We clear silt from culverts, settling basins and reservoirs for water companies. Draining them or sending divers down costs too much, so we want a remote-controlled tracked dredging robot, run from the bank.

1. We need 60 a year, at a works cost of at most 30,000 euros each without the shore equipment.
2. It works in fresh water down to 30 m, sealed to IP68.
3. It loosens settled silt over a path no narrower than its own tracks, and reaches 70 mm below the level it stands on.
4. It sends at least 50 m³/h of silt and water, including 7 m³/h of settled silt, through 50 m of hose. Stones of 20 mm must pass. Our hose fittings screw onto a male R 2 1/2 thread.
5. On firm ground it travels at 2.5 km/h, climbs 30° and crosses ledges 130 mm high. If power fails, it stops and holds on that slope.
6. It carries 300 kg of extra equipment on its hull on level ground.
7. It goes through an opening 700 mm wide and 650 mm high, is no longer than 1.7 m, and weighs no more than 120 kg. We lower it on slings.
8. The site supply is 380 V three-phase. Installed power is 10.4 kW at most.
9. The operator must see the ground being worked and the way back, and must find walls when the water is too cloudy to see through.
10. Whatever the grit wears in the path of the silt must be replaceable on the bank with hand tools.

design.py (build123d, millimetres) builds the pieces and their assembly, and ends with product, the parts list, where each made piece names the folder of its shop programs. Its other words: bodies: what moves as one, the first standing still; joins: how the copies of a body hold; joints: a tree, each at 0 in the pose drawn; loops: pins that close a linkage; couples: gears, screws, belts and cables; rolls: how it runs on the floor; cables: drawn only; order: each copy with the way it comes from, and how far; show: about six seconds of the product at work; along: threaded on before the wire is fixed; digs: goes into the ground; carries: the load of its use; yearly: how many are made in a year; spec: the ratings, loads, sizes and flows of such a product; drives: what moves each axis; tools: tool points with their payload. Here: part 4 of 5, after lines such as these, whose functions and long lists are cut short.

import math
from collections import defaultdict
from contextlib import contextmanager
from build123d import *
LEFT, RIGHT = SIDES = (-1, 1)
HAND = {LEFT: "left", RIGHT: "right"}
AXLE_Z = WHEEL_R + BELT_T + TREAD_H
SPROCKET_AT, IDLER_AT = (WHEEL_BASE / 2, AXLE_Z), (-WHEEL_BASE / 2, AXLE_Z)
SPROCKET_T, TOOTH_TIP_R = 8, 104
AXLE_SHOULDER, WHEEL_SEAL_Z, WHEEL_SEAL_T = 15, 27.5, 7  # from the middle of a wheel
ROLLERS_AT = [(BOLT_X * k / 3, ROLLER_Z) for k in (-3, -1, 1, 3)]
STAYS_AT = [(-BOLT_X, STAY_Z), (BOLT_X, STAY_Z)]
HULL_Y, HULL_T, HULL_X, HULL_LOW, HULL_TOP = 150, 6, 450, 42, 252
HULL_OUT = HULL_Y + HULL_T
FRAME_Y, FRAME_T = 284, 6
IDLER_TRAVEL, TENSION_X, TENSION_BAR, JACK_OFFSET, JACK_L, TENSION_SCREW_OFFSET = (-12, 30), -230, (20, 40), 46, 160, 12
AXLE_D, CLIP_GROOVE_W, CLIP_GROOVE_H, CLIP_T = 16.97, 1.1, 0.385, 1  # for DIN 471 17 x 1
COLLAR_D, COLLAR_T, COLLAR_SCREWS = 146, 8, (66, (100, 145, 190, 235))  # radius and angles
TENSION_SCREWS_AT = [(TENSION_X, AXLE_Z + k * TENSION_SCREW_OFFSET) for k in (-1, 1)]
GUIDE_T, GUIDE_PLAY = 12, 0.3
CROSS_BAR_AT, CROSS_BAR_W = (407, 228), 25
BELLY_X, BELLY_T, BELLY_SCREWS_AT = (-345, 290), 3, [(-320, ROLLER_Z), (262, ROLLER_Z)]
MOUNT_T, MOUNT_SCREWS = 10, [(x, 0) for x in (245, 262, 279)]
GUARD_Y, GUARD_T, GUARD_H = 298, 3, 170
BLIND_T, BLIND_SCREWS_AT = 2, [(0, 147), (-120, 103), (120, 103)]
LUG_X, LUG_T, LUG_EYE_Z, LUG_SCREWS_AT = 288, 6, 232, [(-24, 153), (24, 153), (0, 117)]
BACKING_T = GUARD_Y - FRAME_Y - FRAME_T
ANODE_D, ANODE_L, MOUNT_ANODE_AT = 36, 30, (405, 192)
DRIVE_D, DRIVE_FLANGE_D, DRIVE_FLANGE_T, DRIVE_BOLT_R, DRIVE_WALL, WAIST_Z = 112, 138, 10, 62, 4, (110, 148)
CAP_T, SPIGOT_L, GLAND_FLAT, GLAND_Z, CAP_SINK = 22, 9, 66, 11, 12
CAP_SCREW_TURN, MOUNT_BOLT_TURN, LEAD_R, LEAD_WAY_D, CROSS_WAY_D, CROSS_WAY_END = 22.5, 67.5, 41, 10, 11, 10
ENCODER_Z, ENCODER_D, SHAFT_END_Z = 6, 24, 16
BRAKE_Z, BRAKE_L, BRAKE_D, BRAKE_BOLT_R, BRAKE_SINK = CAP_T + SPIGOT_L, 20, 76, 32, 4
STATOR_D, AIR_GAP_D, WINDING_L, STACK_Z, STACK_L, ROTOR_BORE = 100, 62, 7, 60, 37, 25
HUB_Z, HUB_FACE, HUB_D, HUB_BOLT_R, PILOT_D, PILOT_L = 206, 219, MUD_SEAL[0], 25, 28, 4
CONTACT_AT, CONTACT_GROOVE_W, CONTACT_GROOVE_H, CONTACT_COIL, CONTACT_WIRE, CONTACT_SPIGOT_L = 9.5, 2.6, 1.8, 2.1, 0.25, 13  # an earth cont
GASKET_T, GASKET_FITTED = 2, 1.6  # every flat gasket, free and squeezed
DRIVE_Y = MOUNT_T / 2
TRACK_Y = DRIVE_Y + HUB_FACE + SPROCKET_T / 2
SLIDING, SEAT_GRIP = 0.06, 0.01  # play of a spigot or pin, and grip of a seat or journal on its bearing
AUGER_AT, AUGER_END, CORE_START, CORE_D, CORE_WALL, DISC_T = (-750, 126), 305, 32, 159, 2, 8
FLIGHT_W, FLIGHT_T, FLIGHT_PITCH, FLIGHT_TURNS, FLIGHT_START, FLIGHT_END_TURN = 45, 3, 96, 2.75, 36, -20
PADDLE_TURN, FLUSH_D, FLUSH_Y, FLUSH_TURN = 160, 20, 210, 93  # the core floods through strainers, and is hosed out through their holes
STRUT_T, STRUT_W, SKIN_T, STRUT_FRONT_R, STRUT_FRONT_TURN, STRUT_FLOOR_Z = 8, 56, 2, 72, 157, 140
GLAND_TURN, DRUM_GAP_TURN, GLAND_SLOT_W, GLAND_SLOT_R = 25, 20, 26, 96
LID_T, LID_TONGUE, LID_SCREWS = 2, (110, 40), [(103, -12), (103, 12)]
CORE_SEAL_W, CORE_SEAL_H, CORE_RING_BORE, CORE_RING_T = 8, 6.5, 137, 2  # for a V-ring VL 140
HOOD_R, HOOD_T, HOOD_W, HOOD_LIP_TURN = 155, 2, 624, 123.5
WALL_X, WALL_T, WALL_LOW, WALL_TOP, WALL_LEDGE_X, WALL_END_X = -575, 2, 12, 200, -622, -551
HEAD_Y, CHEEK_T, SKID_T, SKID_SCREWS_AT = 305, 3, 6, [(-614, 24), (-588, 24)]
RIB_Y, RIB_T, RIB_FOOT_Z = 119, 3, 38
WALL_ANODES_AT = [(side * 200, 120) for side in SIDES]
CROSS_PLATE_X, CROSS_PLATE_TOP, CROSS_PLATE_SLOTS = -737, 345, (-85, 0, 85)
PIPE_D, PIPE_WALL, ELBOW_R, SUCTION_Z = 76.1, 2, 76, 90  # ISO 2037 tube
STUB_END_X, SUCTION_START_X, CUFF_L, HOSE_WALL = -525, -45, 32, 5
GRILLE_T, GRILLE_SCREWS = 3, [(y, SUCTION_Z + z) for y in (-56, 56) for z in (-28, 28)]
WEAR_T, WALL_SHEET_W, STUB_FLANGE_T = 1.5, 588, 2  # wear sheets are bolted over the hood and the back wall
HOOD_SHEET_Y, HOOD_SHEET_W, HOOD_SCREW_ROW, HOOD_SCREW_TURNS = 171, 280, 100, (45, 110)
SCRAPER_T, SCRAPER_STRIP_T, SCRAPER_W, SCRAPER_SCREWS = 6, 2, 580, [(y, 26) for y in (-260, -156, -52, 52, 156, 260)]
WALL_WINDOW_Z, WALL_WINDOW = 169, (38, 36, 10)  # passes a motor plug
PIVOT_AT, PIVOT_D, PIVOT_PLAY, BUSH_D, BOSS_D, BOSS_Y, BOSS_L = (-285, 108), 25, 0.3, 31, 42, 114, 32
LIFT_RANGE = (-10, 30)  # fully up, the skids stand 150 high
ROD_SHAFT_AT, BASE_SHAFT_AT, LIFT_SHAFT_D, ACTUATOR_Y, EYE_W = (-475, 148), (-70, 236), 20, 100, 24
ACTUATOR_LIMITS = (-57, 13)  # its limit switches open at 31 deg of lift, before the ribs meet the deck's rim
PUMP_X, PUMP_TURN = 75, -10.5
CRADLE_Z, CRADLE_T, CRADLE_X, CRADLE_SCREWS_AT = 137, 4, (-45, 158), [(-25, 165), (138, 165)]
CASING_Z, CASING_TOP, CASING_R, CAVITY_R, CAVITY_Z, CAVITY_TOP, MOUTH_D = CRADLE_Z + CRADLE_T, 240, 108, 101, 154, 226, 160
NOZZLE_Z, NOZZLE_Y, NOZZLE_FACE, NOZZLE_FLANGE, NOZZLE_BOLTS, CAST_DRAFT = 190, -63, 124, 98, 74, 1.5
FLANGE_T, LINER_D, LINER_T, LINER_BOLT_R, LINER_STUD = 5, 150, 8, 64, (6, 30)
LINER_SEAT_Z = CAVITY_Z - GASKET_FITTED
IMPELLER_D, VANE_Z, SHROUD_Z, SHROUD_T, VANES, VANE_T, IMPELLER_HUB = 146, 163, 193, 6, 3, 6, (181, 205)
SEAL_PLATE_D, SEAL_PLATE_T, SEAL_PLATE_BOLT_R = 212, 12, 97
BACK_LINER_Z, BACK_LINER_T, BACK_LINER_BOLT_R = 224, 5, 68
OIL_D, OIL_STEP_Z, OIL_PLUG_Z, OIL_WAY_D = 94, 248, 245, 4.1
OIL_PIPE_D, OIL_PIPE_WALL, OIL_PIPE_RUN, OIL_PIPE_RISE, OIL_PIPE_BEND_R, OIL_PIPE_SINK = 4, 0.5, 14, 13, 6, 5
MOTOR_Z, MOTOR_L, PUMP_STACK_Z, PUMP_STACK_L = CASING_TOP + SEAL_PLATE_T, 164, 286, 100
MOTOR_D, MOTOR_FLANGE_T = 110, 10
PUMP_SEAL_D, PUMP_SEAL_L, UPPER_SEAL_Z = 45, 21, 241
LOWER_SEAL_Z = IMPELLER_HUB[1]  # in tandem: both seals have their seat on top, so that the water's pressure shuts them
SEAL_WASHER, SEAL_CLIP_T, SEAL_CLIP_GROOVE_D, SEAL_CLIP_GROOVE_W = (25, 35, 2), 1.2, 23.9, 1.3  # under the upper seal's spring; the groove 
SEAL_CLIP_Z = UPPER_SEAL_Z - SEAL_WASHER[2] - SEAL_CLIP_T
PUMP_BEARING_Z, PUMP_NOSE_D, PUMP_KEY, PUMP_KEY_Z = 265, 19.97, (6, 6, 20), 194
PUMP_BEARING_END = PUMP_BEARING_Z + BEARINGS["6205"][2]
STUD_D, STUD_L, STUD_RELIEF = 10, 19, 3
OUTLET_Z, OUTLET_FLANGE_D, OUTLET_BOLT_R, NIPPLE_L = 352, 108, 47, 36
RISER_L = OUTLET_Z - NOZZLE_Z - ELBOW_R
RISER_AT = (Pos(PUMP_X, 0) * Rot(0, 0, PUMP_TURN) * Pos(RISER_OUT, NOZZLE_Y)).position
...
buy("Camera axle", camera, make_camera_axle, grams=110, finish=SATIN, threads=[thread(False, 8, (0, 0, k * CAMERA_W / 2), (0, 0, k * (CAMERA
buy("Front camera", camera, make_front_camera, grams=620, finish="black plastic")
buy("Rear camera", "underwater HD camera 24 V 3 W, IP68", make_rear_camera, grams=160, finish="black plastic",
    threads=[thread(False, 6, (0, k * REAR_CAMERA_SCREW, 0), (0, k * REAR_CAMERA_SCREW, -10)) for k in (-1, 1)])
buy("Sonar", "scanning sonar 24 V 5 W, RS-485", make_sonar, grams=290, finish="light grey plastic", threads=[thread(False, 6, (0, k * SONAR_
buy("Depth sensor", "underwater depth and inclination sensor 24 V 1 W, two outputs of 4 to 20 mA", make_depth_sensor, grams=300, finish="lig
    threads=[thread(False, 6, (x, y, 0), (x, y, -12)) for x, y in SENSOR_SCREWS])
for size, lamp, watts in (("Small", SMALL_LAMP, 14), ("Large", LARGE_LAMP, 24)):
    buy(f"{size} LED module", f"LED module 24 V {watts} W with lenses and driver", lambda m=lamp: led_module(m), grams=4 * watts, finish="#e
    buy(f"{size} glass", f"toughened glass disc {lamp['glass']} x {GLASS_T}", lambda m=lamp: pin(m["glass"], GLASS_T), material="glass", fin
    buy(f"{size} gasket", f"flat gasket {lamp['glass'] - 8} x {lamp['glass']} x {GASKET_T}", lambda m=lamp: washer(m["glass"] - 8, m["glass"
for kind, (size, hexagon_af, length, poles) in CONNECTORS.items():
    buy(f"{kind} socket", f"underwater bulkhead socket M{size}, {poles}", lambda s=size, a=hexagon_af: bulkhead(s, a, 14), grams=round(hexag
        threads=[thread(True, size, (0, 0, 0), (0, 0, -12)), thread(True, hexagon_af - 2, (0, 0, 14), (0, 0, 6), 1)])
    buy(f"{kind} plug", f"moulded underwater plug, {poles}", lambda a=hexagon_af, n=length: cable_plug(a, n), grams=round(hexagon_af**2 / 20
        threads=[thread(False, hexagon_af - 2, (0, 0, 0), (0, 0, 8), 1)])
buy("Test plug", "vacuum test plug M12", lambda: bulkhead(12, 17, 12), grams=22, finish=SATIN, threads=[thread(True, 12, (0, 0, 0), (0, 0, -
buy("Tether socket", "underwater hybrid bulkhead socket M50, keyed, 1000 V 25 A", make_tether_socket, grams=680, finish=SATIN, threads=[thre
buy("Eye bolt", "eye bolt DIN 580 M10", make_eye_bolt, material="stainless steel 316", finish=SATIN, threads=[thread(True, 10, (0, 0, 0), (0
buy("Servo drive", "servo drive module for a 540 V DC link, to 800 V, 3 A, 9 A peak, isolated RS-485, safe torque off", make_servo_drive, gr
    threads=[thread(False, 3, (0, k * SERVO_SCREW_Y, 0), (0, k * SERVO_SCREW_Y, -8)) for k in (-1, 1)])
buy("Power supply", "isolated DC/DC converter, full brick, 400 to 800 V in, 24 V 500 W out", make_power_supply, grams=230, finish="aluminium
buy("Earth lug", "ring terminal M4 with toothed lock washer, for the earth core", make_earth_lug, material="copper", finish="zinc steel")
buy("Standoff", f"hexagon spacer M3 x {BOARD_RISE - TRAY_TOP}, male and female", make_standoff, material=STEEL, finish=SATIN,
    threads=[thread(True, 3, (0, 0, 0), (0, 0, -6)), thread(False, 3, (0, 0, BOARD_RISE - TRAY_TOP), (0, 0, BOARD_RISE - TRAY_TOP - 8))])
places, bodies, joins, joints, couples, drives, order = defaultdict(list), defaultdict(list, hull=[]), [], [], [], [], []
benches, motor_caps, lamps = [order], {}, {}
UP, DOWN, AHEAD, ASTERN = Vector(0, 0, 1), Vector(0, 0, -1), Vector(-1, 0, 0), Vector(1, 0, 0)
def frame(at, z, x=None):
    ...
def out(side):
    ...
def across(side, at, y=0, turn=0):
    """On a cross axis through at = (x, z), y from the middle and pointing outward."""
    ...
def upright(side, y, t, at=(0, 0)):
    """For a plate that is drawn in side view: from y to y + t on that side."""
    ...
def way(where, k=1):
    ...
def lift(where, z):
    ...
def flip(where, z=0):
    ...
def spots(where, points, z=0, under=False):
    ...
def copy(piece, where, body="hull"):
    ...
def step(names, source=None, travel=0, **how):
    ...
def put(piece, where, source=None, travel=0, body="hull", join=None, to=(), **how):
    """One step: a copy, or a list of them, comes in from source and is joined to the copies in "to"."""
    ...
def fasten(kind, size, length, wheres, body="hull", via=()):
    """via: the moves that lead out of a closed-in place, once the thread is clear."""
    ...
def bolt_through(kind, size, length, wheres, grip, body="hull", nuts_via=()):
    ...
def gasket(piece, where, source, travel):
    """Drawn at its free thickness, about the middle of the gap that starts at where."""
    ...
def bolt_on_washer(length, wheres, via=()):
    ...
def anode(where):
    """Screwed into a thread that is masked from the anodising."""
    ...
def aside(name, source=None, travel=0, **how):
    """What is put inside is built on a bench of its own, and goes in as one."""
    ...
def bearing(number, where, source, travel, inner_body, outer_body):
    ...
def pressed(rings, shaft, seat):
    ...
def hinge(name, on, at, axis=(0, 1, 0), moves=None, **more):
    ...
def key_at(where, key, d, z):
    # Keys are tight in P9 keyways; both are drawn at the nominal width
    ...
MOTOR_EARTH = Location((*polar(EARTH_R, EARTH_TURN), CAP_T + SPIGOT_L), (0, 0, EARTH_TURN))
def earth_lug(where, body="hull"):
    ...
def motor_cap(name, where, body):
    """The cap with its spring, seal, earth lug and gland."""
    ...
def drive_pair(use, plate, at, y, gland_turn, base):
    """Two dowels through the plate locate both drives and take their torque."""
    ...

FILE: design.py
def wheel(piece, name, side, at):
    """A wheel on its axle, bolted to the hull plate from inside. Circlips take the side loads of steering; the hub is filled with grease between its two seals."""
    axle_at = across(side, at, HULL_OUT)
    with aside(name, out(side), 20):
        put("Idler axle" if piece == "Idler" else "Wheel axle", axle_at)
        inner = bearing("6003", lift(axle_at, WHEEL_AT - BEARING_FACE), out(-side), 65, "hull", name)
        tread = put(piece, lift(axle_at, WHEEL_AT), out(side), 95, name)
        outer = bearing("6003", lift(axle_at, WHEEL_AT + AXLE_SHOULDER), out(side), 45, "hull", name)
        for end, z in zip((-1, 1), AXLE_GROOVES):
            put("Circlip 17", lift(axle_at, z + (CLIP_GROOVE_W - CLIP_T) / 2), out(end * side), 52)
            put("Wheel seal", lift(axle_at, WHEEL_AT + end * (WHEEL_SEAL_Z + WHEEL_SEAL_T / 2) - WHEEL_SEAL_T / 2), out(end * side), 50, name, "press", [tread])
    joins.extend([rings[1], tread, "press"] for rings in (inner, outer))
    hinge(name, "hull", (at[0], side * TRACK_Y, at[1]))


def on_side(side, y, points, inward=False):
    return [flip(across(side, at, y)) if inward else across(side, at, y) for at in points]


def build_idler(side):
    """Two jack screws push its axle forward in the slots."""
    put("Slot washer", across(side, IDLER_AT, HULL_OUT), out(side), 10)
    wheel("Idler", f"{HAND[side]} idler", side, IDLER_AT)
    bolt_on_washer(30, on_side(side, HULL_Y, [IDLER_AT], True), via=[out(-side) * 35, UP * 200])
    jacks = [frame((IDLER_AT[0] + AXLE_D / 2 + JACK_L, side * (TRACK_Y + k * JACK_OFFSET), AXLE_Z), ASTERN, UP) for k in (-1, 1)]
    with aside(f"{HAND[side]} tensioner", UP, 170):
        put(fastener("Hex bolt", 8, JACK_L), jacks)
        put(fastener("Nut", 8), [lift(jack, TENSION_X + TENSION_BAR[0] / 2 - jack.position.X) for jack in jacks], AHEAD, JACK_L)
        put("Tension bar", across(side, (TENSION_X, AXLE_Z), HULL_OUT), AHEAD, JACK_L)
    fasten("Button screw", 8, 20, on_side(side, HULL_Y, TENSION_SCREWS_AT, True))


def build_hull():
    put("Belly plate", Pos(0, 0, HULL_LOW))
    mount = put("Drive mount", upright(LEFT, -DRIVE_Y, MOUNT_T), UP, 60)
    fasten("Button screw", 5, 16, spots(Location(), MOUNT_SCREWS, HULL_LOW, True))
    put("Cross bar", across(LEFT, CROSS_BAR_AT, -HULL_Y), out(LEFT), 160)
    drive_pair("Track", mount, SPROCKET_AT, DRIVE_Y, 90, "hull")
    anode(across(RIGHT, MOUNT_ANODE_AT, DRIVE_Y))
    for side in SIDES:
        put("Hull plate", upright(side, HULL_Y, HULL_T), out(side), 90)
        fasten("Button screw", 10, 25, on_side(side, HULL_OUT, [CROSS_BAR_AT]))
        put("Drive collar", Location((SPROCKET_AT[0], side * (HULL_OUT + COLLAR_T * (side > 0)), AXLE_Z), (90, 0, 0)), out(side), 80)
        bolt_through("Button screw", 6, 25, on_side(side, HULL_OUT + COLLAR_T, collar_screws(SPROCKET_AT)), COLLAR_T + HULL_T)
        bolt_through("Button screw", 8, 20, on_side(side, HULL_OUT, BELLY_SCREWS_AT), HULL_T + BELLY_T)
        for k, at in enumerate(ROLLERS_AT):
            wheel("Road roller", f"{HAND[side]} roller {k + 1}", side, at)
            fasten("Cap screw", 10, 25, on_side(side, HULL_Y - BELLY_T, [at], True))
        put("Guard stay", on_side(side, HULL_OUT, STAYS_AT), out(side), 20)
        fasten("Cap screw", 10, 25, on_side(side, HULL_Y, STAYS_AT, True))


PUMP_AXIS = Pos(PUMP_X, 0, 0)
PUMP = PUMP_AXIS * Rot(0, 0, PUMP_TURN)


def build_pump_casing():
    """Gives the suction hose, which is pushed on the pump's pipe."""
    with aside("pump casing", UP, 220):
        put("Pump cradle", Pos(0, 0, CRADLE_Z))
        put("Pump casing", PUMP, UP, 50)
        put("O-ring 76", lift(PUMP_AXIS, CRADLE_Z + CRADLE_T / 2), DOWN, 10)
        with aside("suction pipe", DOWN, 20):
            pipe = put("Suction pipe", frame((PUMP_X, 0, SUCTION_Z), AHEAD, UP))
            riser = put("Suction riser", frame((PUMP_X, 0, SUCTION_Z), UP, AHEAD), UP, 90, "hull", "weld", [pipe])
            put("Suction flange", lift(PUMP_AXIS, CRADLE_Z - FLANGE_T), UP, 15, "hull", "weld", [riser])
        fasten("Cap screw", 8, 20, spots(PUMP_AXIS, INLET_SCREWS, CRADLE_Z - FLANGE_T, True))
        gasket("Liner gasket", lift(PUMP_AXIS, LINER_SEAT_Z), UP, 95)
        with aside("suction liner", UP, 125):
            liner = put("Suction liner", lift(PUMP_AXIS, CAVITY_Z))
            put("Liner stud", spots(PUMP_AXIS, LINER_STUDS, CAVITY_Z, True), DOWN, 10, "hull", "weld", [liner])
        fasten("Lock nut", LINER_STUD[0], None, spots(PUMP_AXIS, LINER_STUDS, CRADLE_Z - FLANGE_T, True))
    for side in SIDES:
        bolt_through("Button screw", 8, 20, on_side(side, HULL_OUT, CRADLE_SCREWS_AT), HULL_T + CRADLE_T)
    rear, front = (frame((x, 0, SUCTION_Z), toward, out(RIGHT)) for x, toward in zip(HOSE_X[::-1], (AHEAD, ASTERN)))
    with aside("suction hose", AHEAD, 440):
        hose = put("Suction hose", rear, join="press", to=[pipe])
        put("Hose clip", lift(rear, 8), ASTERN, CUFF_L, "hull", "clamp", [hose])
        put("Hose clip", lift(front, 6), AHEAD, CUFF_L, "head", "clamp", [hose])
    return hose


def build_pump_motor():
    """Motor, seals and impeller are one unit: it lifts out through the hatch once six screws are out. The room between the two seals is filled with oil."""
    axis, top = PUMP_AXIS, MOTOR_Z + MOTOR_L + CAP_T
    with aside("pump motor", UP, 370):
        plate = put("Seal plate", PUMP)
        put("O-ring 155", lift(axis, SEAL_PLATE_Z + 5.5), DOWN, 10)
        put("O-ring 95", lift(axis, MOTOR_Z + 4), UP, 30)
        put("Pump contact ring", lift(axis, MOTOR_Z + CONTACT_AT), UP, 30)
        for side in SIDES:
            pipe = PUMP * frame((0, side * (OIL_D / 2 + OIL_PIPE_SINK), OIL_PLUG_Z), ASTERN, out(-side))
            put("Oil pipe", pipe, join="glue", to=[plate], path=[[round(v, 3) for v in move] for move in (Plane(pipe).x_dir * (OIL_PIPE_SINK + 0.5), DOWN * 40)])
        fixed = bearing("6205", lift(axis, PUMP_BEARING_Z), UP, 25, "impeller", "hull")
        put("Circlip 52", lift(axis, PUMP_BEARING_END), UP, 10)
        with aside("pump shaft", UP, 125):
            shaft = put("Pump shaft", axis, body="impeller")
            magnets = put("Pump rotor", lift(axis, PUMP_STACK_Z), UP, 135, "impeller", "glue", [shaft])
            joins.append([bearing("6002", lift(axis, top - CAP_T - SPIGOT_L), UP, 15, "impeller", "hull")[0], shaft, "press"])
        pressed(fixed, shaft, plate)
        put("Pump seal", lift(axis, UPPER_SEAL_Z), DOWN, 105, "hull", "press", [plate])
        put("Seal washer", lift(axis, SEAL_CLIP_Z + SEAL_CLIP_T), DOWN, 85, "impeller")
        put("Circlip 25", lift(axis, SEAL_CLIP_Z), DOWN, 85, "impeller")
        with aside("pump winding", UP, 170):
            barrel = put("Motor tube", lift(PUMP, MOTOR_Z))
            winding = put("Pump stator", lift(axis, PUMP_STACK_Z), UP, 140, "hull", "press", [barrel])
        for where in spots(PUMP, FOOT_SCREWS, MOTOR_Z + MOTOR_FLANGE_T):
            outward = Vector(where.position.X - PUMP_X, where.position.Y).normalized()
            fasten("Cap screw", 6, 20, [where], via=[outward * 80])
        anode(PUMP * Pos(*PUMP_ANODE_AT, MOTOR_Z))
        cap_at = flip(PUMP * Rot(0, 0, -90), top)
        with aside("pump cap", UP, 20):
            motor_cap("pump", cap_at, "hull")
        fasten("Cap screw", 6, 20, spots(cap_at, ring(DRIVE_BOLT_R, 4, CAP_SCREW_TURN), CAP_SINK, True))
        with aside("back liner", DOWN, 80):
            liner = put("Back liner", PUMP)
            put("O-ring 95", lift(axis, SEAL_PLATE_Z + 4), UP, 10)
            put("Pump seal", lift(axis, LOWER_SEAL_Z), DOWN, 30, "hull", "press", [liner])
        fasten("Hex bolt", 6, 16, spots(PUMP, BACK_LINER_SCREWS, BACK_LINER_Z, True))
        for port in OIL_PORTS:
            put("Oil plug", PUMP * port, way(PUMP * port), 8)
        put("Key 6", key_at(axis, PUMP_KEY, PUMP_NOSE_D, PUMP_KEY_Z), ASTERN, 120, "impeller", "press", [shaft])
        put("Impeller", axis, DOWN, 50, "impeller")
        put("Impeller washer", lift(axis, IMPELLER_HUB[0] - 4), DOWN, 40, "impeller")
        fasten("Lock nut", STUD_D, None, [flip(axis, IMPELLER_HUB[0] - 4)], "impeller")
    fasten("Cap screw", 6, 20, spots(PUMP, ring(SEAL_PLATE_BOLT_R, 6), MOTOR_Z))
    hinge("impeller", "hull", (PUMP_X, 0, NOZZLE_Z), UP)
    drives.append({"joint": "impeller", "by": [winding, magnets], "rated": 18, "peak": 27, "speed": 17400})


def build_auger_half(side):
    name, end = f"{HAND[side]} auger", FLIGHT_START + FLIGHT_PITCH * FLIGHT_TURNS
    paddle_y = end - FLIGHT_PITCH * ((FLIGHT_END_TURN - PADDLE_TURN) % 360 / 360 + 1.5)
    radial, x, z = Vector(cos(PADDLE_TURN), 0, sin(PADDLE_TURN)), *AUGER_AT
    lid = across(side, AUGER_AT, STRUT_W / 2, GLAND_TURN)
    put("Drum lid", lid, out(side), 205, "head")
    fasten("Button screw", 4, 6, spots(lid, LID_SCREWS, LID_T), "head")
    put("Core seal", lift(lid, LID_T), out(side), 205, "head", "press", [f"Drive housing-{3 + (side == RIGHT)}"])
    with aside(name, out(side), 205):
        core = put("Auger core", across(side, AUGER_AT, CORE_START, FLUSH_TURN), body=name)
        put("Core ring", lift(lid, LID_T + CORE_SEAL_W), out(-side), 15, name, "weld", [core])
        hub = across(side, AUGER_AT, STRUT_T / 2 + HUB_FACE)
        put("Hub disc", hub if side == LEFT else flip(hub, DISC_T), out(side), 90, name, "weld", [core])
        screw = put(f"{HAND[side].title()} flight", flip(across(side, AUGER_AT, end, FLIGHT_END_TURN)), out(side), 280, name, "weld", [core])
        put("Paddle", lift(frame(Vector(x, side * paddle_y, z) + radial * (CORE_D / 2), radial.cross(out(1)), radial), -FLIGHT_T / 2), radial, 50, name, "weld", [core, screw])
        for turn in (FLUSH_TURN, FLUSH_TURN + 180):
            outward = Vector(cos(turn), 0, sin(turn))
            put("Strainer", frame(Vector(x, side * FLUSH_Y, z) + outward * (CORE_D / 2), outward, out(RIGHT)), outward, 10, name, "press", [core])
    fasten("Cap screw", 8, 16, spots(across(side, AUGER_AT), ring(HUB_BOLT_R, 6), STRUT_T / 2 + HUB_FACE + DISC_T), name)


def build_strut(hood, wall):
    """Gives its ring plate."""
    x, z = polar(FRONT_RUN[0], STRUT_FRONT_TURN - 90, polar(STRUT_FRONT_R, STRUT_FRONT_TURN, AUGER_AT))
    ahead, along = (Vector(cos(turn), 0, sin(turn)) for turn in (STRUT_FRONT_TURN, STRUT_FRONT_TURN - 90))
    with aside("strut", out(LEFT), 350):
        plate = put("Auger strut", upright(LEFT, -STRUT_T / 2, STRUT_T, AUGER_AT), body="head")
        drum = put("Strut drum", upright(LEFT, 0, 0, AUGER_AT), out(LEFT), 40, "head", "weld", [plate])
        front = put("Strut front", frame((x, 0, z), -ahead, along), along, 20, "head", "weld", [drum, hood])
        floor = put("Strut floor", Pos(AUGER_AT[0] + FLOOR_RUN[0], 0, STRUT_FLOOR_Z), ASTERN, 20, "head", "weld", [drum, wall])
        for side in SIDES:
            put("Strut skin", upright(side, BOX_W / 2, SKIN_T, AUGER_AT), out(side), 10, "head", "weld", [drum, front, floor, hood, wall])
    return plate


def build_head(hose):
    wall_at = frame((WALL_X, 0, 0), ASTERN, out(RIGHT))
    face_at = lift(wall_at, -WEAR_T)  # the front of the wall's wear sheet
    seat_r = HOOD_INSIDE - SLIDING - WEAR_T - 0.1  # flat screw heads in the round hood
    with aside("head", AHEAD, 320):
        wall = put("Back wall", wall_at, body="head")
        hood = put("Hood", upright(LEFT, 0, 0, AUGER_AT), UP, 30, "head", "weld", [wall])
        strut = build_strut(hood, wall)
        ribs = []
        for side in SIDES:
            put("Head cheek", upright(side, HEAD_Y - CHEEK_T, CHEEK_T), out(side), 20, "head", "weld", [wall])
            ribs.append(put("Head rib", upright(side, RIB_Y, RIB_T), Vector(1, 0, 1).normalized(), 60, "head", "weld", [hood, wall]))
        put("Cross plate", frame((CROSS_PLATE_X, 0, 0), ASTERN, out(RIGHT)), UP, 90, "head", "weld", ribs)
        bosses = [put("Pivot boss", across(side, PIVOT_AT, BOSS_Y), out(side), 20, "head", "weld", [rib]) for side, rib in zip(SIDES, ribs)]
        put("Arm flange", frame((WALL_BACK, 0, RIB_FOOT_Z), (sin(ARM_SLOPE), 0, -cos(ARM_SLOPE)), (cos(ARM_SLOPE), 0, sin(ARM_SLOPE))), DOWN, 60, "head", "weld", [*ribs, *bosses, wall])
        for side, boss in zip(SIDES, bosses):
            put("Pivot bush", across(side, PIVOT_AT, BOSS_Y), out(side), 40, "head", "press", [boss])
            put("Skid", upright(side, HEAD_Y - CHEEK_T - SKID_T, SKID_T), DOWN, 40, "head")
            fasten("Button screw", 6, 10, on_side(side, HEAD_Y, SKID_SCREWS_AT), "head")
        for side in SIDES:
            put("Hood sheet", upright(LEFT, 0, 0, AUGER_AT) * Pos(0, 0, -side * HOOD_SHEET_Y), out(side), 290, "head")
            for turn in HOOD_SCREW_TURNS:
                inward = Vector(-cos(turn), 0, -sin(turn))
                seats = [frame(Vector(AUGER_AT[0], side * (HOOD_SHEET_Y + k * HOOD_SCREW_ROW), AUGER_AT[1]) - inward * seat_r, inward, out(RIGHT)) for k in SIDES]
                bolt_through("Button screw", 6, 12, seats, HOOD_R - seat_r, "head")
        put("Wall sheet", face_at, AHEAD, 20, "head")
        with aside("suction stub", AHEAD, 55):
            stub_plate = put("Stub flange", lift(face_at, -STUB_FLANGE_T), body="head")
            stub = put("Suction stub", face_at * Pos(0, SUCTION_Z, -STUB_FLANGE_T), ASTERN, 60, "head", "weld", [stub_plate])
        joins.append([hose, stub, "press"])
        put("Grille", lift(face_at, -STUB_FLANGE_T - GRILLE_T), AHEAD, 20, "head")
        bolt_through("Button screw", 6, 20, spots(face_at, GRILLE_SCREWS, -STUB_FLANGE_T - GRILLE_T, True), GRILLE_T + STUB_FLANGE_T + WEAR_T + WALL_T, "head")
        put("Scraper", lift(face_at, -SCRAPER_T), AHEAD, 20, "head")
        put("Scraper strip", lift(face_at, -SCRAPER_T - SCRAPER_STRIP_T), AHEAD, 20, "head")
        bolt_through("Button screw", 6, 20, spots(face_at, SCRAPER_SCREWS, -SCRAPER_T - SCRAPER_STRIP_T, True), SCRAPER_T + SCRAPER_STRIP_T + WEAR_T + WALL_T, "head")
        put("Anode", spots(wall_at, WALL_ANODES_AT, WALL_T), ASTERN, 10, "head")
        bolt_through("Button screw", 6, 45, spots(face_at, WALL_ANODES_AT, 0, True), WEAR_T + WALL_T + ANODE_L, "head")
        put("Wall edge strip", wall_at * Pos(0, WALL_WINDOW_Z), ASTERN, 10, "head")
        drive_pair("Auger", strut, AUGER_AT, STRUT_T / 2, GLAND_TURN, "head")
        for side in SIDES:
            build_auger_half(side)
    for side in SIDES:
        put("Pivot pin", across(side, PIVOT_AT, BOSS_Y), out(-side), 50)
        put("Slot washer", across(side, PIVOT_AT, HULL_OUT), out(side), 10)  # thick, as it bridges the hole for the pin's spigot
        fasten("Hex bolt", 10, 20, on_side(side, HULL_OUT + SLOT_WASHER[2], [PIVOT_AT]))


ACTUATOR_WAY = Vector(ROD_SHAFT_AT[0] - BASE_SHAFT_AT[0], 0, ROD_SHAFT_AT[1] - BASE_SHAFT_AT[1]).normalized()

def build_lift():
    with aside("actuators", UP, 130):
        step([copy("Base shaft", across(RIGHT, BASE_SHAFT_AT, -HULL_Y)), copy("Rod shaft", across(RIGHT, ROD_SHAFT_AT, -RIB_Y), "head")])
        for side in SIDES:
            name = f"{HAND[side]} actuator"
            pair = [copy(piece, frame((x, side * ACTUATOR_Y, z), out(RIGHT), ACTUATOR_WAY), body)
                    for piece, (x, z), body in (("Actuator body", BASE_SHAFT_AT, name), ("Actuator rod", ROD_SHAFT_AT, name + " rod"))]
            step(pair, out(side), 70)
            put("Long sleeve", across(side, BASE_SHAFT_AT, EYE_OUT), out(side), 45)
            put("Short sleeve", across(side, ROD_SHAFT_AT, EYE_OUT), out(side), 45, "head")
            hinge(name, "hull", (BASE_SHAFT_AT[0], side * ACTUATOR_Y, BASE_SHAFT_AT[1]), range=[-5, 13])
            joints.append({"name": name + " rod", "type": "slide", "on": name, "moves": name + " rod", "at": [ROD_SHAFT_AT[0], side * ACTUATOR_Y, ROD_SHAFT_AT[1]], "axis": list(ACTUATOR_WAY), "range": list(ACTUATOR_LIMITS)})
    for side in SIDES:
        fasten("Button screw", 10, 20, on_side(side, HULL_OUT, [BASE_SHAFT_AT]))
        fasten("Button screw", 10, 20, on_side(side, RIB_Y + RIB_T, [ROD_SHAFT_AT]), "head")
    drives.append({"joint": "lift", "by": pair, "rated": 305, "peak": 330, "speed": 6, "brake": True})


FRONT_PLATE, FRONT_SCREWS = flip(Pos(0, 0, DECK_Z) * front_tab(0)[1].location * Rot(0, 0, 180)), [(side * FRONT_SCREW_Y, FRONT_SCREW_UP) for side in SIDES]


def build_deck():
    with aside("deck frame", UP, 260):
        rim = put("Deck rim", Pos(0, 0, RIM_Z))
        with aside("deck", UP, 20):
            deck = put("Deck", Pos(0, 0, DECK_Z))
            put("Clinch nut", spots(Location(), DECK_NUTS, DECK_Z, True), DOWN, 5, "hull", "press", [deck])
            for side in SIDES:
                put("Clinch nut", on_side(side, COVER_Y - DECK_T, [(x, COVER_SCREW_Z) for x in COVER_SCREWS_X], True), out(-side), 5, "hull", "press", [deck])
            put("Clinch nut", spots(FRONT_PLATE, FRONT_SCREWS, -DECK_T, True), way(FRONT_PLATE, -1), 3, "hull", "press", [deck])
        joins.append([deck, rim, "weld"])
        put("Camera cheek", [upright(side, CAMERA_W / 2, CAMERA_CHEEK_T) for side in SIDES], UP, 70, "hull", "weld", [deck])
        hoops = put("Hoop", [upright(side, HOOP_Y, 0) for side in SIDES], UP, 120, "hull", "weld", [deck])
        put("Roof bar", [Pos(x, 0, HOOP_TOP - ROOF_BAR[1] / 2) for x in ROOF_BARS_X], UP, 30, "hull", "weld", hoops)
        for side, hoop in zip(SIDES, hoops):
            put("Front leg", upright(side, HULL_OUT, LEG_T), DOWN, 80, "hull", "weld", [hoop])
            put("Rear leg", upright(side, HULL_OUT, LEG_T), DOWN, 40, "hull", "weld", [deck])
            put("Cover tab", [upright(side, HOOP_Y - TAB_T / 2, TAB_T, (x, 0)) for x in TOP_SCREWS_X], out(side), 30, "hull", "weld", [hoop])
            put("Lamp post", across(side, REAR_LAMP_AT, HULL_OUT), out(side), 30, "hull", "weld", [hoop])
            put("Stand block", across(side, BLOCK_AT, HULL_OUT), out(side), 30, "hull", "weld", [hoop])
        put("Deck edge strip", Pos(*CABLE_WINDOW_AT, DECK_Z), UP, 10)
        put("Depth sensor", Pos(SENSOR_X, 0, DECK_Z), DOWN, 60)
        fasten("Button screw", 6, 12, spots(Pos(SENSOR_X, 0, 0), SENSOR_SCREWS, DECK_TOP))
    for side in SIDES:
        for screws, via in ((FRONT_LEG_SCREWS_AT, [out(-side) * 30, AHEAD * 70, UP * 220]), (REAR_LEG_SCREWS_AT, [UP * 25, out(-side) * 70, UP * 280])):
            bolt_through("Button screw", 8, 25, on_side(side, HULL_OUT + LEG_T, screws), LEG_T + HULL_T, nuts_via=via)


OUTLET = Pos(RISER_AT.X, RISER_AT.Y, OUTLET_Z)
BOOM = Location((RISER_AT.X, RISER_AT.Y, BOOM_Z), (0, -BOOM_SLOPE, 0))
POD = BOOM * frame((POD_AT[0], 0, POD_AT[1]), ASTERN, out(RIGHT))


def build_outlet():
    nozzle = lift(PUMP * NOZZLE.location, GASKET_FITTED)
    with aside("discharge pipe", path=[[60, 0, 0], [0, 0, 200]]):
        last = put("Discharge flange", nozzle)
        last = put("Elbow", frame(lift(nozzle, FLANGE_T).position, way(nozzle), UP), way(nozzle), 20, "hull", "weld", [last])
        riser = put("Discharge riser", lift(OUTLET, -RISER_L), UP, 20, "hull", "weld", [last])
        boom = put("Tether boom", BOOM, UP, 90, "hull", "weld", [riser])
        put("Riser stay", Pos(0, 0, DECK_TOP), AHEAD, 60, "hull", "weld", [riser, boom])
        put("Outlet flange", lift(OUTLET, -FLANGE_T), UP, 10, "hull", "weld", [riser])
        put("Socket guard", lift(BOOM, BOOM_T), way(BOOM), 40, "hull", "weld", [boom])
        gasket("Discharge gasket", lift(nozzle, -GASKET_FITTED), way(nozzle, -1), 10)
    for u, v in NOZZLE_SCREWS:
        side = math.copysign(1, u)
        fasten("Hex bolt", 8, 20, spots(nozzle, [(u, v)], FLANGE_T), via=[Plane(nozzle).x_dir * side * 11, way(nozzle) * 25, UP * (HULL_TOP + 12 - NOZZLE_Z - v), out(side) * 320])
    fasten("Cap screw", 6, 12, spots(Location(), STAY_SCREWS, DECK_TOP + STAY_T))
    gasket("Outlet gasket", OUTLET, UP, 10)
    with aside("hose connection", UP, 10):
        plate = put("Outlet flange", lift(OUTLET, GASKET_FITTED))
        put("Outlet nipple", lift(OUTLET, GASKET_FITTED), UP, 10, "hull", "weld", [plate])
    for spot in OUTLET_SCREWS:
        bolt_through("Cap screw", 6, 20, spots(OUTLET, [spot], GASKET_FITTED + FLANGE_T), GASKET_FITTED + 2 * FLANGE_T, nuts_via=[ASTERN * math.copysign(30, spot[0]), UP * 60])
    with aside("tether pod", way(BOOM), 80):
        barrel = POD * Rot(0, 0, POD_FLAT_TURN)
        pod = put("Tether pod", barrel)
        put("Pod saddle", [lift(POD, run - POD_AT[0] - SADDLE_T / 2) for run, _ in SADDLE_SCREWS], way(BOOM, -1), 35, "hull", "weld", [pod])
        put("Tether socket", lift(POD, POD_L), way(POD), 18)
        put("Test plug", barrel * POD_TEST_PORT, way(barrel * POD_TEST_PORT), 15)
        with aside("pod cap", way(POD, -1), 20):
            put("Pod cap", POD)
            put("O-ring 44", lift(POD, POD_CAP_T + 4.5), way(POD), 12)
            put("Pod contact ring", lift(POD, POD_CAP_T + CONTACT_AT), way(POD), 12)
            for piece, port in (("Gland M20", "feed"), ("Gland M16", "pump")):
                put(piece, flip(POD * Pos(*POD_PORTS[port][2])), way(POD, -1), 15)
        fasten("Cap screw", 4, 25, spots(POD, POD_SCREWS, 0, True))
    for side in SIDES:
        fasten("Button screw", 6, 10, [BOOM * where for where in on_side(side, BOOM_W / 2, SADDLE_SCREWS)])


CAN = frame((CAN_END_X, CAN_Y, CAN_Z), AHEAD, out(LEFT))
SOCKET_CAP, BLIND_CAP = lift(CAN, -CAN_CAP_T), CAN * Location((0, 0, CAN_L + CAN_CAP_T), (0, 180, 0))
TRAY = SOCKET_CAP * frame((0, 0, CAN_FLOOR + TRAY_END), (0, 1, 0), (-1, 0, 0))
CAN_EARTH = SOCKET_CAP * Location((*EARTH_AT, CAN_FLOOR), (0, 0, 90))


def sockets_of(kind):
    return [spot for other, spot in SOCKETS.values() if other == kind]


def build_control_housing():
    with aside("control housing", path=[[0, 0, 3], [88, 0, 0], [0, 260, 0]]):
        put("Control tube", CAN)
        with aside("electronics", ASTERN, 200):
            put("Socket cap", SOCKET_CAP)
            put("O-ring 137", lift(SOCKET_CAP, CAN_CAP_T + 4.5), AHEAD, 12)
            put("Cap contact ring", lift(SOCKET_CAP, CAN_CAP_T + CONTACT_AT), AHEAD, 12)
            for kind in CONNECTORS:
                put(f"{kind} socket", spots(SOCKET_CAP, sockets_of(kind), 0, True), ASTERN, 15)
            earth_lug(CAN_EARTH)
            with aside("tray", AHEAD, 20):
                tray = put("Tray", TRAY)
                put("Standoff", spots(TRAY, BOARD_SCREWS, TRAY_TOP), UP, 10)
                for pad in (TRAY, TRAY * Rot(0, 0, 180)):
                    put("Heat pad", pad, Plane(pad).x_dir, 10, "hull", "glue", [tray])
            put("Contact washer M4", spots(SOCKET_CAP, TRAY_SCREWS, CAN_FLOOR + TRAY_LUG_T), AHEAD, 15)
            fasten("Cap screw", 4, 12, spots(SOCKET_CAP, TRAY_SCREWS, CAN_FLOOR + TRAY_LUG_T + CONTACT_WASHER[2]))
            put("Servo drive", spots(TRAY, [(x, SERVO_Y) for x in SERVOS_X], TRAY_LOW), DOWN, 80)  # drives and supply lie on heat paste
            fasten("Cap screw", 3, 12, spots(TRAY, SERVO_HOLES, TRAY_TOP))
            put("Power supply", TRAY * Pos(0, SUPPLY_Y, TRAY_TOP), UP, 80)
            fasten("Cap screw", 3, 20, spots(TRAY, SUPPLY_HOLES, TRAY_TOP + SUPPLY[2]))
            put("Control board", lift(TRAY, BOARD_RISE), UP, 60)
            fasten("Cap screw", 3, 8, spots(TRAY, BOARD_SCREWS, BOARD_RISE + BOARD_T))
        with aside("blind cap", AHEAD, 20):
            put("Blind cap", BLIND_CAP)
            put("O-ring 137", lift(BLIND_CAP, CAN_CAP_T + 4.5), ASTERN, 12)
            put("Cap contact ring", lift(BLIND_CAP, CAN_CAP_T + CONTACT_AT), ASTERN, 12)
            put("Test plug", flip(BLIND_CAP * Pos(*TEST_PLUG_AT)), AHEAD, 15)
        for cap in (SOCKET_CAP, BLIND_CAP):
            put("Control foot", cap * Rot(0, 180, 0), way(cap, -1), 20)
            fasten("Cap screw", 4, 20, spots(cap, CAN_CAP_SCREWS[:4], 0, True))
            fasten("Cap screw", 4, 25, spots(cap, CAN_CAP_SCREWS[4:], -CAN_FOOT_T, True))
    fasten("Button screw", 6, 12, spots(Location(), CAN_SCREWS[2:], DECK_TOP + CAN_FOOT_T), via=[ASTERN * 20, UP * 20, out(RIGHT) * 220])
    fasten("Button screw", 6, 12, spots(Location(), CAN_SCREWS[:2], DECK_TOP + CAN_FOOT_T), via=[UP * 20, out(RIGHT) * 220])
    anode(flip(BLIND_CAP, -ANODE_BOSS_L))


CAMERA = across(RIGHT, CAMERA_AT, 0, 90 + FRONT_SLOPE)
COWL = CAMERA * frame((VISOR_OUT, -VISOR_DROP, 0), (1, 0, 0), (0, 0, -1))


def build_front_camera():
    """It looks over the hood at the floor ahead, and tilts up to the level."""
    with aside("front camera", AHEAD, 120):
        pair = [copy("Camera axle", CAMERA), copy("Front camera", CAMERA, "camera tilt")]
        step(pair)
        with aside("cowl", way(COWL), 20):
            cowl = put("Camera cowl", COWL, body="camera tilt")
            put("Clinch stud", spots(COWL, COWL_STUDS, COVER_T, True), way(COWL), 14, "camera tilt", "press", [cowl])
        fasten("Lock nut", 4, None, spots(COWL, COWL_STUDS, -CAMERA_SHELF_T, True), "camera tilt")
    for side in SIDES:
        boss_at = across(side, CAMERA_AT, CAMERA_W / 2 + CAMERA_CHEEK_T)
        put("Camera boss", boss_at, out(side), 15)
        fasten("Button screw", 8, 20, [lift(boss_at, 4)], via=[out(side) * 6, AHEAD * 160])
    hinge("camera tilt", "hull", (CAMERA_AT[0], 0, CAMERA_AT[1]), range=list(TILT_RANGE))
    drives.append({"joint": "camera tilt", "by": pair, "rated": 0.5, "peak": 1, "speed": 30})


def build_lamp(side, ahead):
    large, end = ahead and side == LEFT, "front" if ahead else "rear"
    size, lamp = ("Large", LARGE_LAMP) if large else ("Small", SMALL_LAMP)
    (x, z), shine, holes = (FRONT_LAMPS_AT[side], AHEAD, lamp["holes"][:2]) if ahead else (REAR_LAMP_AT, ASTERN, lamp["holes"][1:])
    seat = z + (YOKE_T - YOKE_DROP if large else YOKE_DROP)
    where = lamps[f"{HAND[side]} {end} lamp"] = frame(Vector(x + YOKE_BACK * ahead, side * LAMP_Y, seat + lamp["flat"]) - shine * (sum(holes) / 2), shine, UP.cross(shine))
    pivot = across(side, (x, z), STAND_Y, 180 * (ahead or side == RIGHT))
    if ahead:
        put(f"{HAND[side].title()} stand", upright(side, STAND_Y - STAND_T, STAND_T), UP, 30)
        fasten("Cap screw", 6, 12, spots(Location(), [spot for spot in STAND_SCREWS if spot[1] * side > 0], DECK_TOP + STAND_T))
        fasten("Button screw", 6, 16, on_side(side, STAND_Y, [BLOCK_SCREW_AT]))
    with aside(f"{HAND[side]} {end} lamp", out(side), 20):
        body = put(f"{size} lamp body", where)
        put("Gland M12", flip(where), -shine, 12)
        put(f"{size} LED module", lift(where, glass_z(lamp) - GASKET_FITTED - 12), shine, 40, "hull", "glue", [body])
        gasket(f"{size} gasket", lift(where, glass_z(lamp) - GASKET_FITTED), shine, 10)
        put(f"{size} glass", lift(where, glass_z(lamp)), shine, 10)
        gasket(f"{size} gasket", lift(where, glass_z(lamp) + GLASS_T), shine, 10)
        put(f"{size} bezel", where, shine, 40)
        fasten("Cap screw", 4, 20 if large else 12, spots(where, ring(lamp["bolt_r"], 4, 45), LAMP_SLOT_L if large else lamp["body"] - 6, True))
        if large:
            fasten("Cap screw", 8, 10, [where * screw for screw in CROWN_SCREWS])
        put(f"{end.title()} yoke", pivot, DOWN, 60)
        fasten("Cap screw", 5, 12, [where * Location((0, -lamp["flat"] - YOKE_T, z), (90, 0, 0)) for z in holes])
    if ahead:
        put(fastener("Lock nut", 6), lift(pivot, YOKE_T), AHEAD, 60)
        fasten("Hex bolt", 6, 20, [flip(pivot, -STAND_T)])
    else:
        fasten("Cap screw", 6, 16, [lift(pivot, YOKE_T)])


ROOF_TOP = HOOP_TOP + ROOF_BAR[1] / 2 + COVER_T
SONAR, REAR_CAMERA = Pos(ROOF_BARS_X[1], SONAR_Y, ROOF_TOP), Pos(ROOF_BARS_X[1], REAR_CAMERA_Y, HOOP_TOP - ROOF_BAR[1] / 2)


def build_body():
    build_front_camera()
    build_control_housing()
    for kind in CONNECTORS:
        put(f"{kind} plug", spots(SOCKET_CAP, sockets_of(kind), -6, True), path=[[45, 0, 0], [0, 260, 0]])
    put("Cable clip", Pos(*CLIP_AT, DECK_TOP), UP, 20)
    fasten("Button screw", 6, 12, [Pos(*CLIP_AT, DECK_TOP + 4)])
    put("Eye bolt", Pos(CROSS_BAR_AT[0], EYE_BOLT_Y, CROSS_BAR_AT[1] + CROSS_BAR_W / 2), UP, 20)
    for ahead in (True, False):
        for side in SIDES:
            build_lamp(side, ahead)
    put("Front plate", FRONT_PLATE, way(FRONT_PLATE), 60)
    fasten("Button screw", 6, 10, spots(FRONT_PLATE, FRONT_SCREWS, COVER_T))
    put("Roof", Pos(0, 0, HOOP_TOP + ROOF_BAR[1] / 2), UP, 50)
    fasten("Button screw", 6, 8, spots(Location(), [(x, side * ROOF_SCREW_Y) for x in ROOF_BARS_X for side in SIDES], ROOF_TOP))
    put("Sonar", SONAR, UP, 20)
    fasten("Button screw", 6, 16, spots(Pos(ROOF_BARS_X[1], 0), SONAR_SCREWS, REAR_CAMERA.position.Z, True), via=[DOWN * 20, out(LEFT) * 200])
    put("Rear camera", REAR_CAMERA, ASTERN, 260)
    fasten("Button screw", 6, 16, spots(Pos(ROOF_BARS_X[1], 0), REAR_CAMERA_SCREWS, ROOF_TOP))
    for side in SIDES:
        put(f"{HAND[side].title()} cover", upright(side, COVER_Y, COVER_T), out(side), 170)
        fasten("Button screw", 6, 10, on_side(side, COVER_Y + COVER_T, [(x, COVER_SCREW_Z) for x in COVER_SCREWS_X]))
        fasten("Button screw", 6, 8, on_side(side, HOOP_Y + TAB_T / 2 + COVER_T, [(x, TOP_SCREW_Z) for x in TOP_SCREWS_X]))


def build_track(side):
    name, outward = f"{HAND[side]} track", out(side)
    sprocket = put("Sprocket", upright(side, DRIVE_Y + HUB_FACE, SPROCKET_T, SPROCKET_AT), outward, 20, name)
    fasten("Cap screw", 8, 16, spots(across(side, SPROCKET_AT), ring(HUB_BOLT_R, 6), DRIVE_Y + HUB_FACE + SPROCKET_T), name)
    put("Track guide", upright(side, TRACK_Y - GUIDE_T / 2, GUIDE_T), outward, 90)
    put("Circlip 17", on_side(side, HULL_OUT + STAY_GROOVE + (CLIP_GROOVE_W - CLIP_T) / 2, STAYS_AT), outward, 70)
    put("Slot washer", across(side, IDLER_AT, FRAME_Y - SLOT_WASHER[2]), outward, 10)
    put("Outer frame", upright(side, FRAME_Y, FRAME_T), outward, 20)
    fasten("Washer", 10, None, on_side(side, FRAME_Y + FRAME_T, [IDLER_AT]))
    fasten("Button screw", 10, 25, on_side(side, FRAME_Y + FRAME_T + WASHER[10][2], [IDLER_AT]))
    fasten("Button screw", 10, 20, on_side(side, FRAME_Y + FRAME_T, ROLLERS_AT[1:-1]))
    fasten("Button screw", 8, 20, on_side(side, FRAME_Y + FRAME_T, TENSION_SCREWS_AT))
    track = put("Rubber track", upright(side, TRACK_Y, 0, (0, AXLE_Z)), in_place="threaded")
    couples.append({"follows": f"{HAND[side]} idler", "drive": name, "between": [f"Idler-{1 + (side == RIGHT)}", sprocket], "belt": track})
    for k in range(len(ROLLERS_AT)):
        couples.append({"follows": f"{HAND[side]} roller {k + 1}", "drive": name, "between": [f"Road roller-{k + 1 + 2 * (side + 1)}", sprocket], "belt": track})
    face = GUARD_Y + GUARD_T
    with aside(name + " guard", outward, 30):
        put("Guard", upright(side, GUARD_Y, GUARD_T))
        put("Slot blind", upright(side, GUARD_Y - BLIND_T, BLIND_T), out(-side), 10)
        bolt_through("Button screw", 4, 12, on_side(side, face, BLIND_SCREWS_AT), GUARD_T + BLIND_T)
        put("Lug backing", [Rot(0, 0, 90 - 90 * k) * upright(k * side, GUARD_Y - BACKING_T, BACKING_T) for k in (-1, 1)], out(-side), 15)
        put("Lifting lug", [upright(side, face, LUG_T, (k * LUG_X, 0)) for k in (-1, 1)], outward, 10)
        seats = on_side(side, face + LUG_T, [(k * LUG_X + x, z) for k in (-1, 1) for x, z in LUG_SCREWS_AT])
        fasten("Washer", 8, None, seats)
        bolt_through("Hex bolt", 8, 30, [lift(seat, WASHER[8][2]) for seat in seats], WASHER[8][2] + LUG_T + GUARD_T + BACKING_T)
    bolt_on_washer(35, on_side(side, face, [ROLLERS_AT[0], ROLLERS_AT[-1], *STAYS_AT]))


hinge("lift", "hull", (PIVOT_AT[0], 0, PIVOT_AT[1]), moves="head", range=list(LIFT_RANGE), flexes="Suction hose-1")
build_hull()
build_head(build_pump_casing())
for side in SIDES:
    build_idler(side)
build_lift()
build_deck()
build_outlet()
build_pump_motor()
build_body()
for side in SIDES:
    build_track(side)


def folder(piece):
    return piece.lower().replace(" ", "_")

def copies(piece):
    shape = BOUGHT_SHAPES[piece]() if piece in BOUGHT else globals()["make_" + folder(piece)]()
    return [where * shape for where in places[piece]]


# ======== Cables

# Supply rails
#   540 V DC, 20 A, through the tether from the shore cabinet, which holds the rectifier, the braking resistor, the main switch, the fuses and a 30 mA trip (type B).
#     It feeds the four servo drives and the power supply, on 2.5 mm2 cores and 25 A poles: 9.8 A with all at their rating, 18.2 A with all four drives at their peak.
#     High mains give 591 V and the braking resistor comes in at 680 V; drives and supply bear 800 V, plugs and sockets 1000 V.
#   380 V three-phase, 11 A, from the pump's inverter ashore, through the tether pod and the pump's cable, which brings the thermistor's pair back.
#   The earth core lies on the tether socket's shell, on the socket cap's lug and on a lug in each motor cap, with the stator's earth lead.
#     Every further bond lies inside the seals too: a shrunk stator earths each drive housing and the pump's tube; contact rings behind the O-rings earth the pod's cap,
#     the control tube, its blind cap and the seal plate; contact washers earth the tray.
#   Five magnesium anodes, on the head, the drive mount, the pump and the control housing, waste in place of the aluminium: 280 Ah, or 4800 hours under water at 58 mA.
#   24 V, 20 A, from the power supply to the control board (15 A fuse, 9.5 A with everything on); 5 V, 0.5 A from the board's regulator.
#     Each branch that leaves the housing has a resettable fuse or a current limit of its own.
# Drivers and inputs
#   Track and auger motors: a servo drive each, 3 A and 9 A peak. One hybrid cable each takes phases and earth (4 x 0.75 mm2), the encoder's pair, which also
#     reports the thermistor, and, for a track, the brake's pair. The drive bus and the torque-off line run from the board through all four drives.
#   Brakes, 2 x 0.46 A: switches Q2 and Q3 of the board, in series. Actuators, 2 x 2.5 A: bridges U4 and U5; their potentiometers keep them in step and the lift in its range.
#     The wipers' inputs bear 24 V, and an open wiper reads out of range and stops the lift; the actuators' own limit switches back them up.
#   Lamps, 2.75 A in all: switch Q1; the two lamps of a side share a plug.
#   Cameras and sonar: 24 V from the board; their signal pairs go on through the tether, and the front camera's also takes its tilt commands.
#   Depth and inclination: two analogue inputs of the board. Going down more than 15 deg, the controller holds the tracks to a third of their speed.
#   Shore link: isolated RS-485 with its own common. The feed has 14 poles: plus, minus, earth; link 3, stop loop 2, video 4, sonar 2.
#   Stop button ashore: it opens the contactors of both feeds, and a loop in the tether that takes the drives' torque off and opens Q3, so that the brakes fall in.
# Cables that run side by side are bundled and tied to hoops and hull; the ties are left out
cables = []
HEADER_H = 7
HEADERS = {"sensor": (-34, -60), "sonar": (-16, -60), "front camera": (-5, -60), "rear camera": (6, -60), "left lamps": (18, -60), "right lamps": (32, -60),
           "stop loop": (-46, -32), "brakes": (-24, -32), "drive bus": (-9, -32), "left actuator": (8, -32), "right actuator": (24, -32), "shore link": (44, -32),
           "left position": (10, 4.5), "right position": (24, 4.5), "supply": (-8, 60)}  # on the control board


def cable(d, *corners, body="hull", finish="black rubber"):
    """Straight runs through corners, with bends of 3.4 d. A corner (x, y, z, body) lies on another body; (x, y, z, body, radius) has a wider bend."""
    points, owners, radii = [Vector(*tuple(c)[:3]) for c in corners], [(*c, body)[3] for c in corners], [max([3.4 * d, *tuple(c)[4:]]) for c in corners]
    ways = [(b - a).normalized() for a, b in zip(points, points[1:])]
    through = [(owners[0], points[0], ways[0])]
    for owner, corner, r, a, b in zip(owners[1:], points[1:], radii[1:], ways, ways[1:]):
        half = a.get_angle(b) / 2
        run = r * sin(half) / cos(half)
        through += [(owner, corner - a * run, a), (owner, corner + (b - a).normalized() * (r / cos(half) - r), (a + b).normalized()), (owner, corner + b * run, b)] if half > 1 else [(owner, corner, a)]
    through.append((owners[-1], points[-1], ways[-1]))
    cables.append({"d": d, "finish": finish, "through": [[owner, [round(v, 2) for v in at], [round(v, 4) for v in heading]] for owner, at, heading in through]})


def spot_on(where, x=0, y=0, z=0):
    return (where * Pos(x, y, z)).position


def from_plug(name, d, turn_x, *corners, tail=(0, 0), **look):
    """Aft out of its plug to turn_x, and on through the corners. tail: its place in a plug that has two."""
    kind, (u, v) = SOCKETS[name]
    start = spot_on(SOCKET_CAP, u + tail[0], v + tail[1], -6 - CONNECTORS[kind][2])
    cable(d, start, (turn_x, start.Y, start.Z), *corners, **look)


def into_motor(name, body, brake):
    """Leads from the end of the cable in the cap to the winding, the earth lug, the encoder and the brake."""
    cap, lug = motor_caps[name], motor_caps[name] * MOTOR_EARTH
    winding = (MOTOR_Z + MOTOR_L + CAP_T - PUMP_STACK_Z - PUMP_STACK_L if name == "pump" else STACK_Z) + 1 - WINDING_L
    d, cores = (2.6, [(u - 1, y) for u, y in ring(1.9, 4, 45)]) if name == "pump" else (1.8, [(1, y) for y in (-2.7, -0.9, 0.9, 2.7)])
    for (u, y), colour in zip(sorted(cores, key=lambda core: core[1]), ("brown", "black", "grey", "green-yellow")):
        ends = [spot_on(cap, LEAD_R + u, y, BRAKE_Z + 4 * d), spot_on(lug, 0, -14.5, 2.5)] if "yellow" in colour else [spot_on(cap, LEAD_R + u, y, winding)]
        cable(d, spot_on(cap, 56, y, GLAND_Z + u), spot_on(cap, LEAD_R + u, y, GLAND_Z + u), *ends, body=body, finish=colour + " plastic")
    cable(1.8, spot_on(lug, 0, -14.5, 2.5), spot_on(lug, -2, -20, 9), spot_on(lug, -4, -20, winding - BRAKE_Z), body=body, finish="green-yellow plastic")
    if name != "pump":
        cable(2, spot_on(cap, 56, 0, GLAND_Z - 2), spot_on(cap, ENCODER_D / 2, 0, GLAND_Z - 2), body=body, finish="black rubber")
    if brake:
        cable(1.6, spot_on(cap, 56, 0, GLAND_Z + 3), spot_on(cap, LEAD_R - 1, 0, GLAND_Z + 3), spot_on(cap, LEAD_R - 1, 0, BRAKE_Z + 4), spot_on(cap, BRAKE_D / 2, 0, BRAKE_Z + 12), body=body, finish="black rubber")
    return spot_on(cap, 56, 0, GLAND_Z)


COIL_R, COIL_RISE = 50, 3.5


def coil(lamp, inboard, turns):
    """Spare cable, wound about the back of a small lamp: the corners from the top of its last turn in to the LED module."""
    square = [(inboard * u * COIL_R, v * COIL_R) for u, v in ((1, 1), (1, -1), (-1, -1), (-1, 1))]
    corners = [(*spot_on(lamp, *square[k % 4], COIL_RISE * k - 17), "hull", COIL_R - 1) for k in range(4 * turns)]
    return *corners[::-1], (*spot_on(lamp, -inboard * 44, COIL_R, -34), "hull", 24), (*spot_on(lamp, -inboard * 44, 0, -42), "hull", 24), spot_on(lamp, z=-42), spot_on(lamp, z=44)


def out_of_pod(port):
    """The corners from the boom, past the riser, up to the back of the tether socket."""
    y, high = POD_PORTS[port][2][0], POD_AT[1] + POD_PORTS[port][2][1]
    beside = math.copysign(BOOM_W / 2 - 6, y)
    return [spot_on(BOOM, *corner) for corner in ((44, beside, 16), (100, y, high), (POD_AT[0] + POD_L - 14, y, high))]


def lay_outer_cables():
    """All keep clear of the hatch. Those to the augers pass through the head's pivot axis, so that the lift only bends them."""
    for side, lane, wide in ((LEFT, 121, 230), (RIGHT, 134, 250)):
        name = f"{HAND[side]} track"
        end = into_motor(name, "hull", True)
        from_plug(name, 10, -24, (-24, lane, 257), (100, lane, 257), (160, lane, 243), (wide, lane, 243), (wide + 55, end.Y, 243), (end.X, end.Y, 243), end)
    for side, drop in ((LEFT, [(-24, 54, 274), (-90, 54, 274), (-170, -58, 274)]), (RIGHT, [(-24, 70, 260), (-170, 58, 260)])):
        name, y = f"{HAND[side]} auger", side * 58
        end = into_motor(name, "head", False)
        from_plug(name, 10, -24, *drop, (-225, y, PIVOT_AT[1]), (PIVOT_AT[0], y, PIVOT_AT[1]), (-400, y, PIVOT_AT[1], "head"), (-490, y, 126, "head"),
                  (-548, side * 9, WALL_WINDOW_Z, "head"), (-595, side * 9, WALL_WINDOW_Z, "head"), (*spot_on(motor_caps[name], 120, 0, GLAND_Z), "head"), (*end, "head"))
    x = -130
    top = BASE_SHAFT_AT[1] + (x - BASE_SHAFT_AT[0]) * ACTUATOR_WAY.Z / ACTUATOR_WAY.X + 27
    for side, y in ((LEFT, 29), (RIGHT, 159)):
        name = f"{HAND[side]} actuator"
        from_plug(name, 6, -44, (-44, y, 286), (x, side * ACTUATOR_Y, 286), (x, side * ACTUATOR_Y, top, name))
    from_plug("sensor", 6, -33, (-33, 41, 287), (-240, 41, 287), (-290, 0, 284), (SENSOR_X + SENSOR_D / 2, 0, 284))
    for side, turn_x, tail, rise in ((LEFT, -42, (0, -2.5), [(-42, 56, 484), (-42, -122, 484)]), (RIGHT, -30, (2.5, 0), [(20, 122, 476)])):
        lamp = lamps[f"{HAND[side]} rear lamp"]
        top = spot_on(lamp, -side * 25, COIL_R, 10)
        from_plug(f"{HAND[side]} lamps", 5, turn_x, *rise, (top.X, side * 122, 478), (top.X, side * 180, 478), top, *coil(lamp, -side, 2), tail=tail)
    lamp = lamps["left front lamp"]
    loop = spot_on(lamp, z=-84)
    slack = [(x, 16 - STAND_Y, z) for x, z in ((-170, 400), (-170, 306), (-227, 306), (-254, 333), (-281, 340), (-330, 331), (-330, 460))]  # it arches over the deck behind the stand
    from_plug("left lamps", 5, -48, (-48, 50, 476), (-150, -40, 476), *slack, (-275, -190, 484), (loop.X - 50, loop.Y, loop.Z + 70), loop + UP * 70, loop, spot_on(lamp, z=43), tail=(0, 2.5))
    lamp = lamps["right front lamp"]
    from_plug("right lamps", 5, -47, (-47, 195, 395), (-275, 195, 395), (-282, 198, 474), spot_on(lamp, 45, COIL_R, -6), *coil(lamp, 1, 1), tail=(-2.5, 0))
    entry = [(x, 0, z, "camera tilt") for x, z in (polar(r, -15, CAMERA_AT) for r in (70, CAMERA_D / 2))]
    from_plug("front camera", 6, -44, (-44, 116, 484), (-160, 116, 484), (-255, 0, 476), (-255, 0, 370), *entry)
    end = spot_on(REAR_CAMERA, -16, 0, -REAR_CAMERA_DROP)
    from_plug("rear camera", 6, -44, (-44, 134, end.Z), (-118, 134, end.Z), (-118, end.Y, end.Z), end)
    end = spot_on(SONAR, SONAR_D / 2, 0, 11)
    from_plug("sonar", 6, -33, (-40, end.Y, 460), (-9, end.Y, 478), (-9, end.Y, end.Z), end)
    low, clipped, pod = DECK_TOP + CLIP_EYE[1], CLIP_AT[1] + CLIP_EYE[0], out_of_pod("feed")
    from_plug("feed", 11, -21, (-21, clipped, low), (CLIP_AT[0], clipped, low), (192, clipped, low), (188, pod[0].Y - 2, low + 2), *pod)
    bow, pod = spot_on(motor_caps["pump"], 135, 0, GLAND_Z), out_of_pod("pump")
    cable(10, into_motor("pump", "hull", False), bow, (bow.X, bow.Y, low + 12), (160, -112, low + 12), (215, pod[0].Y, low + 4), *pod, finish="grey rubber")
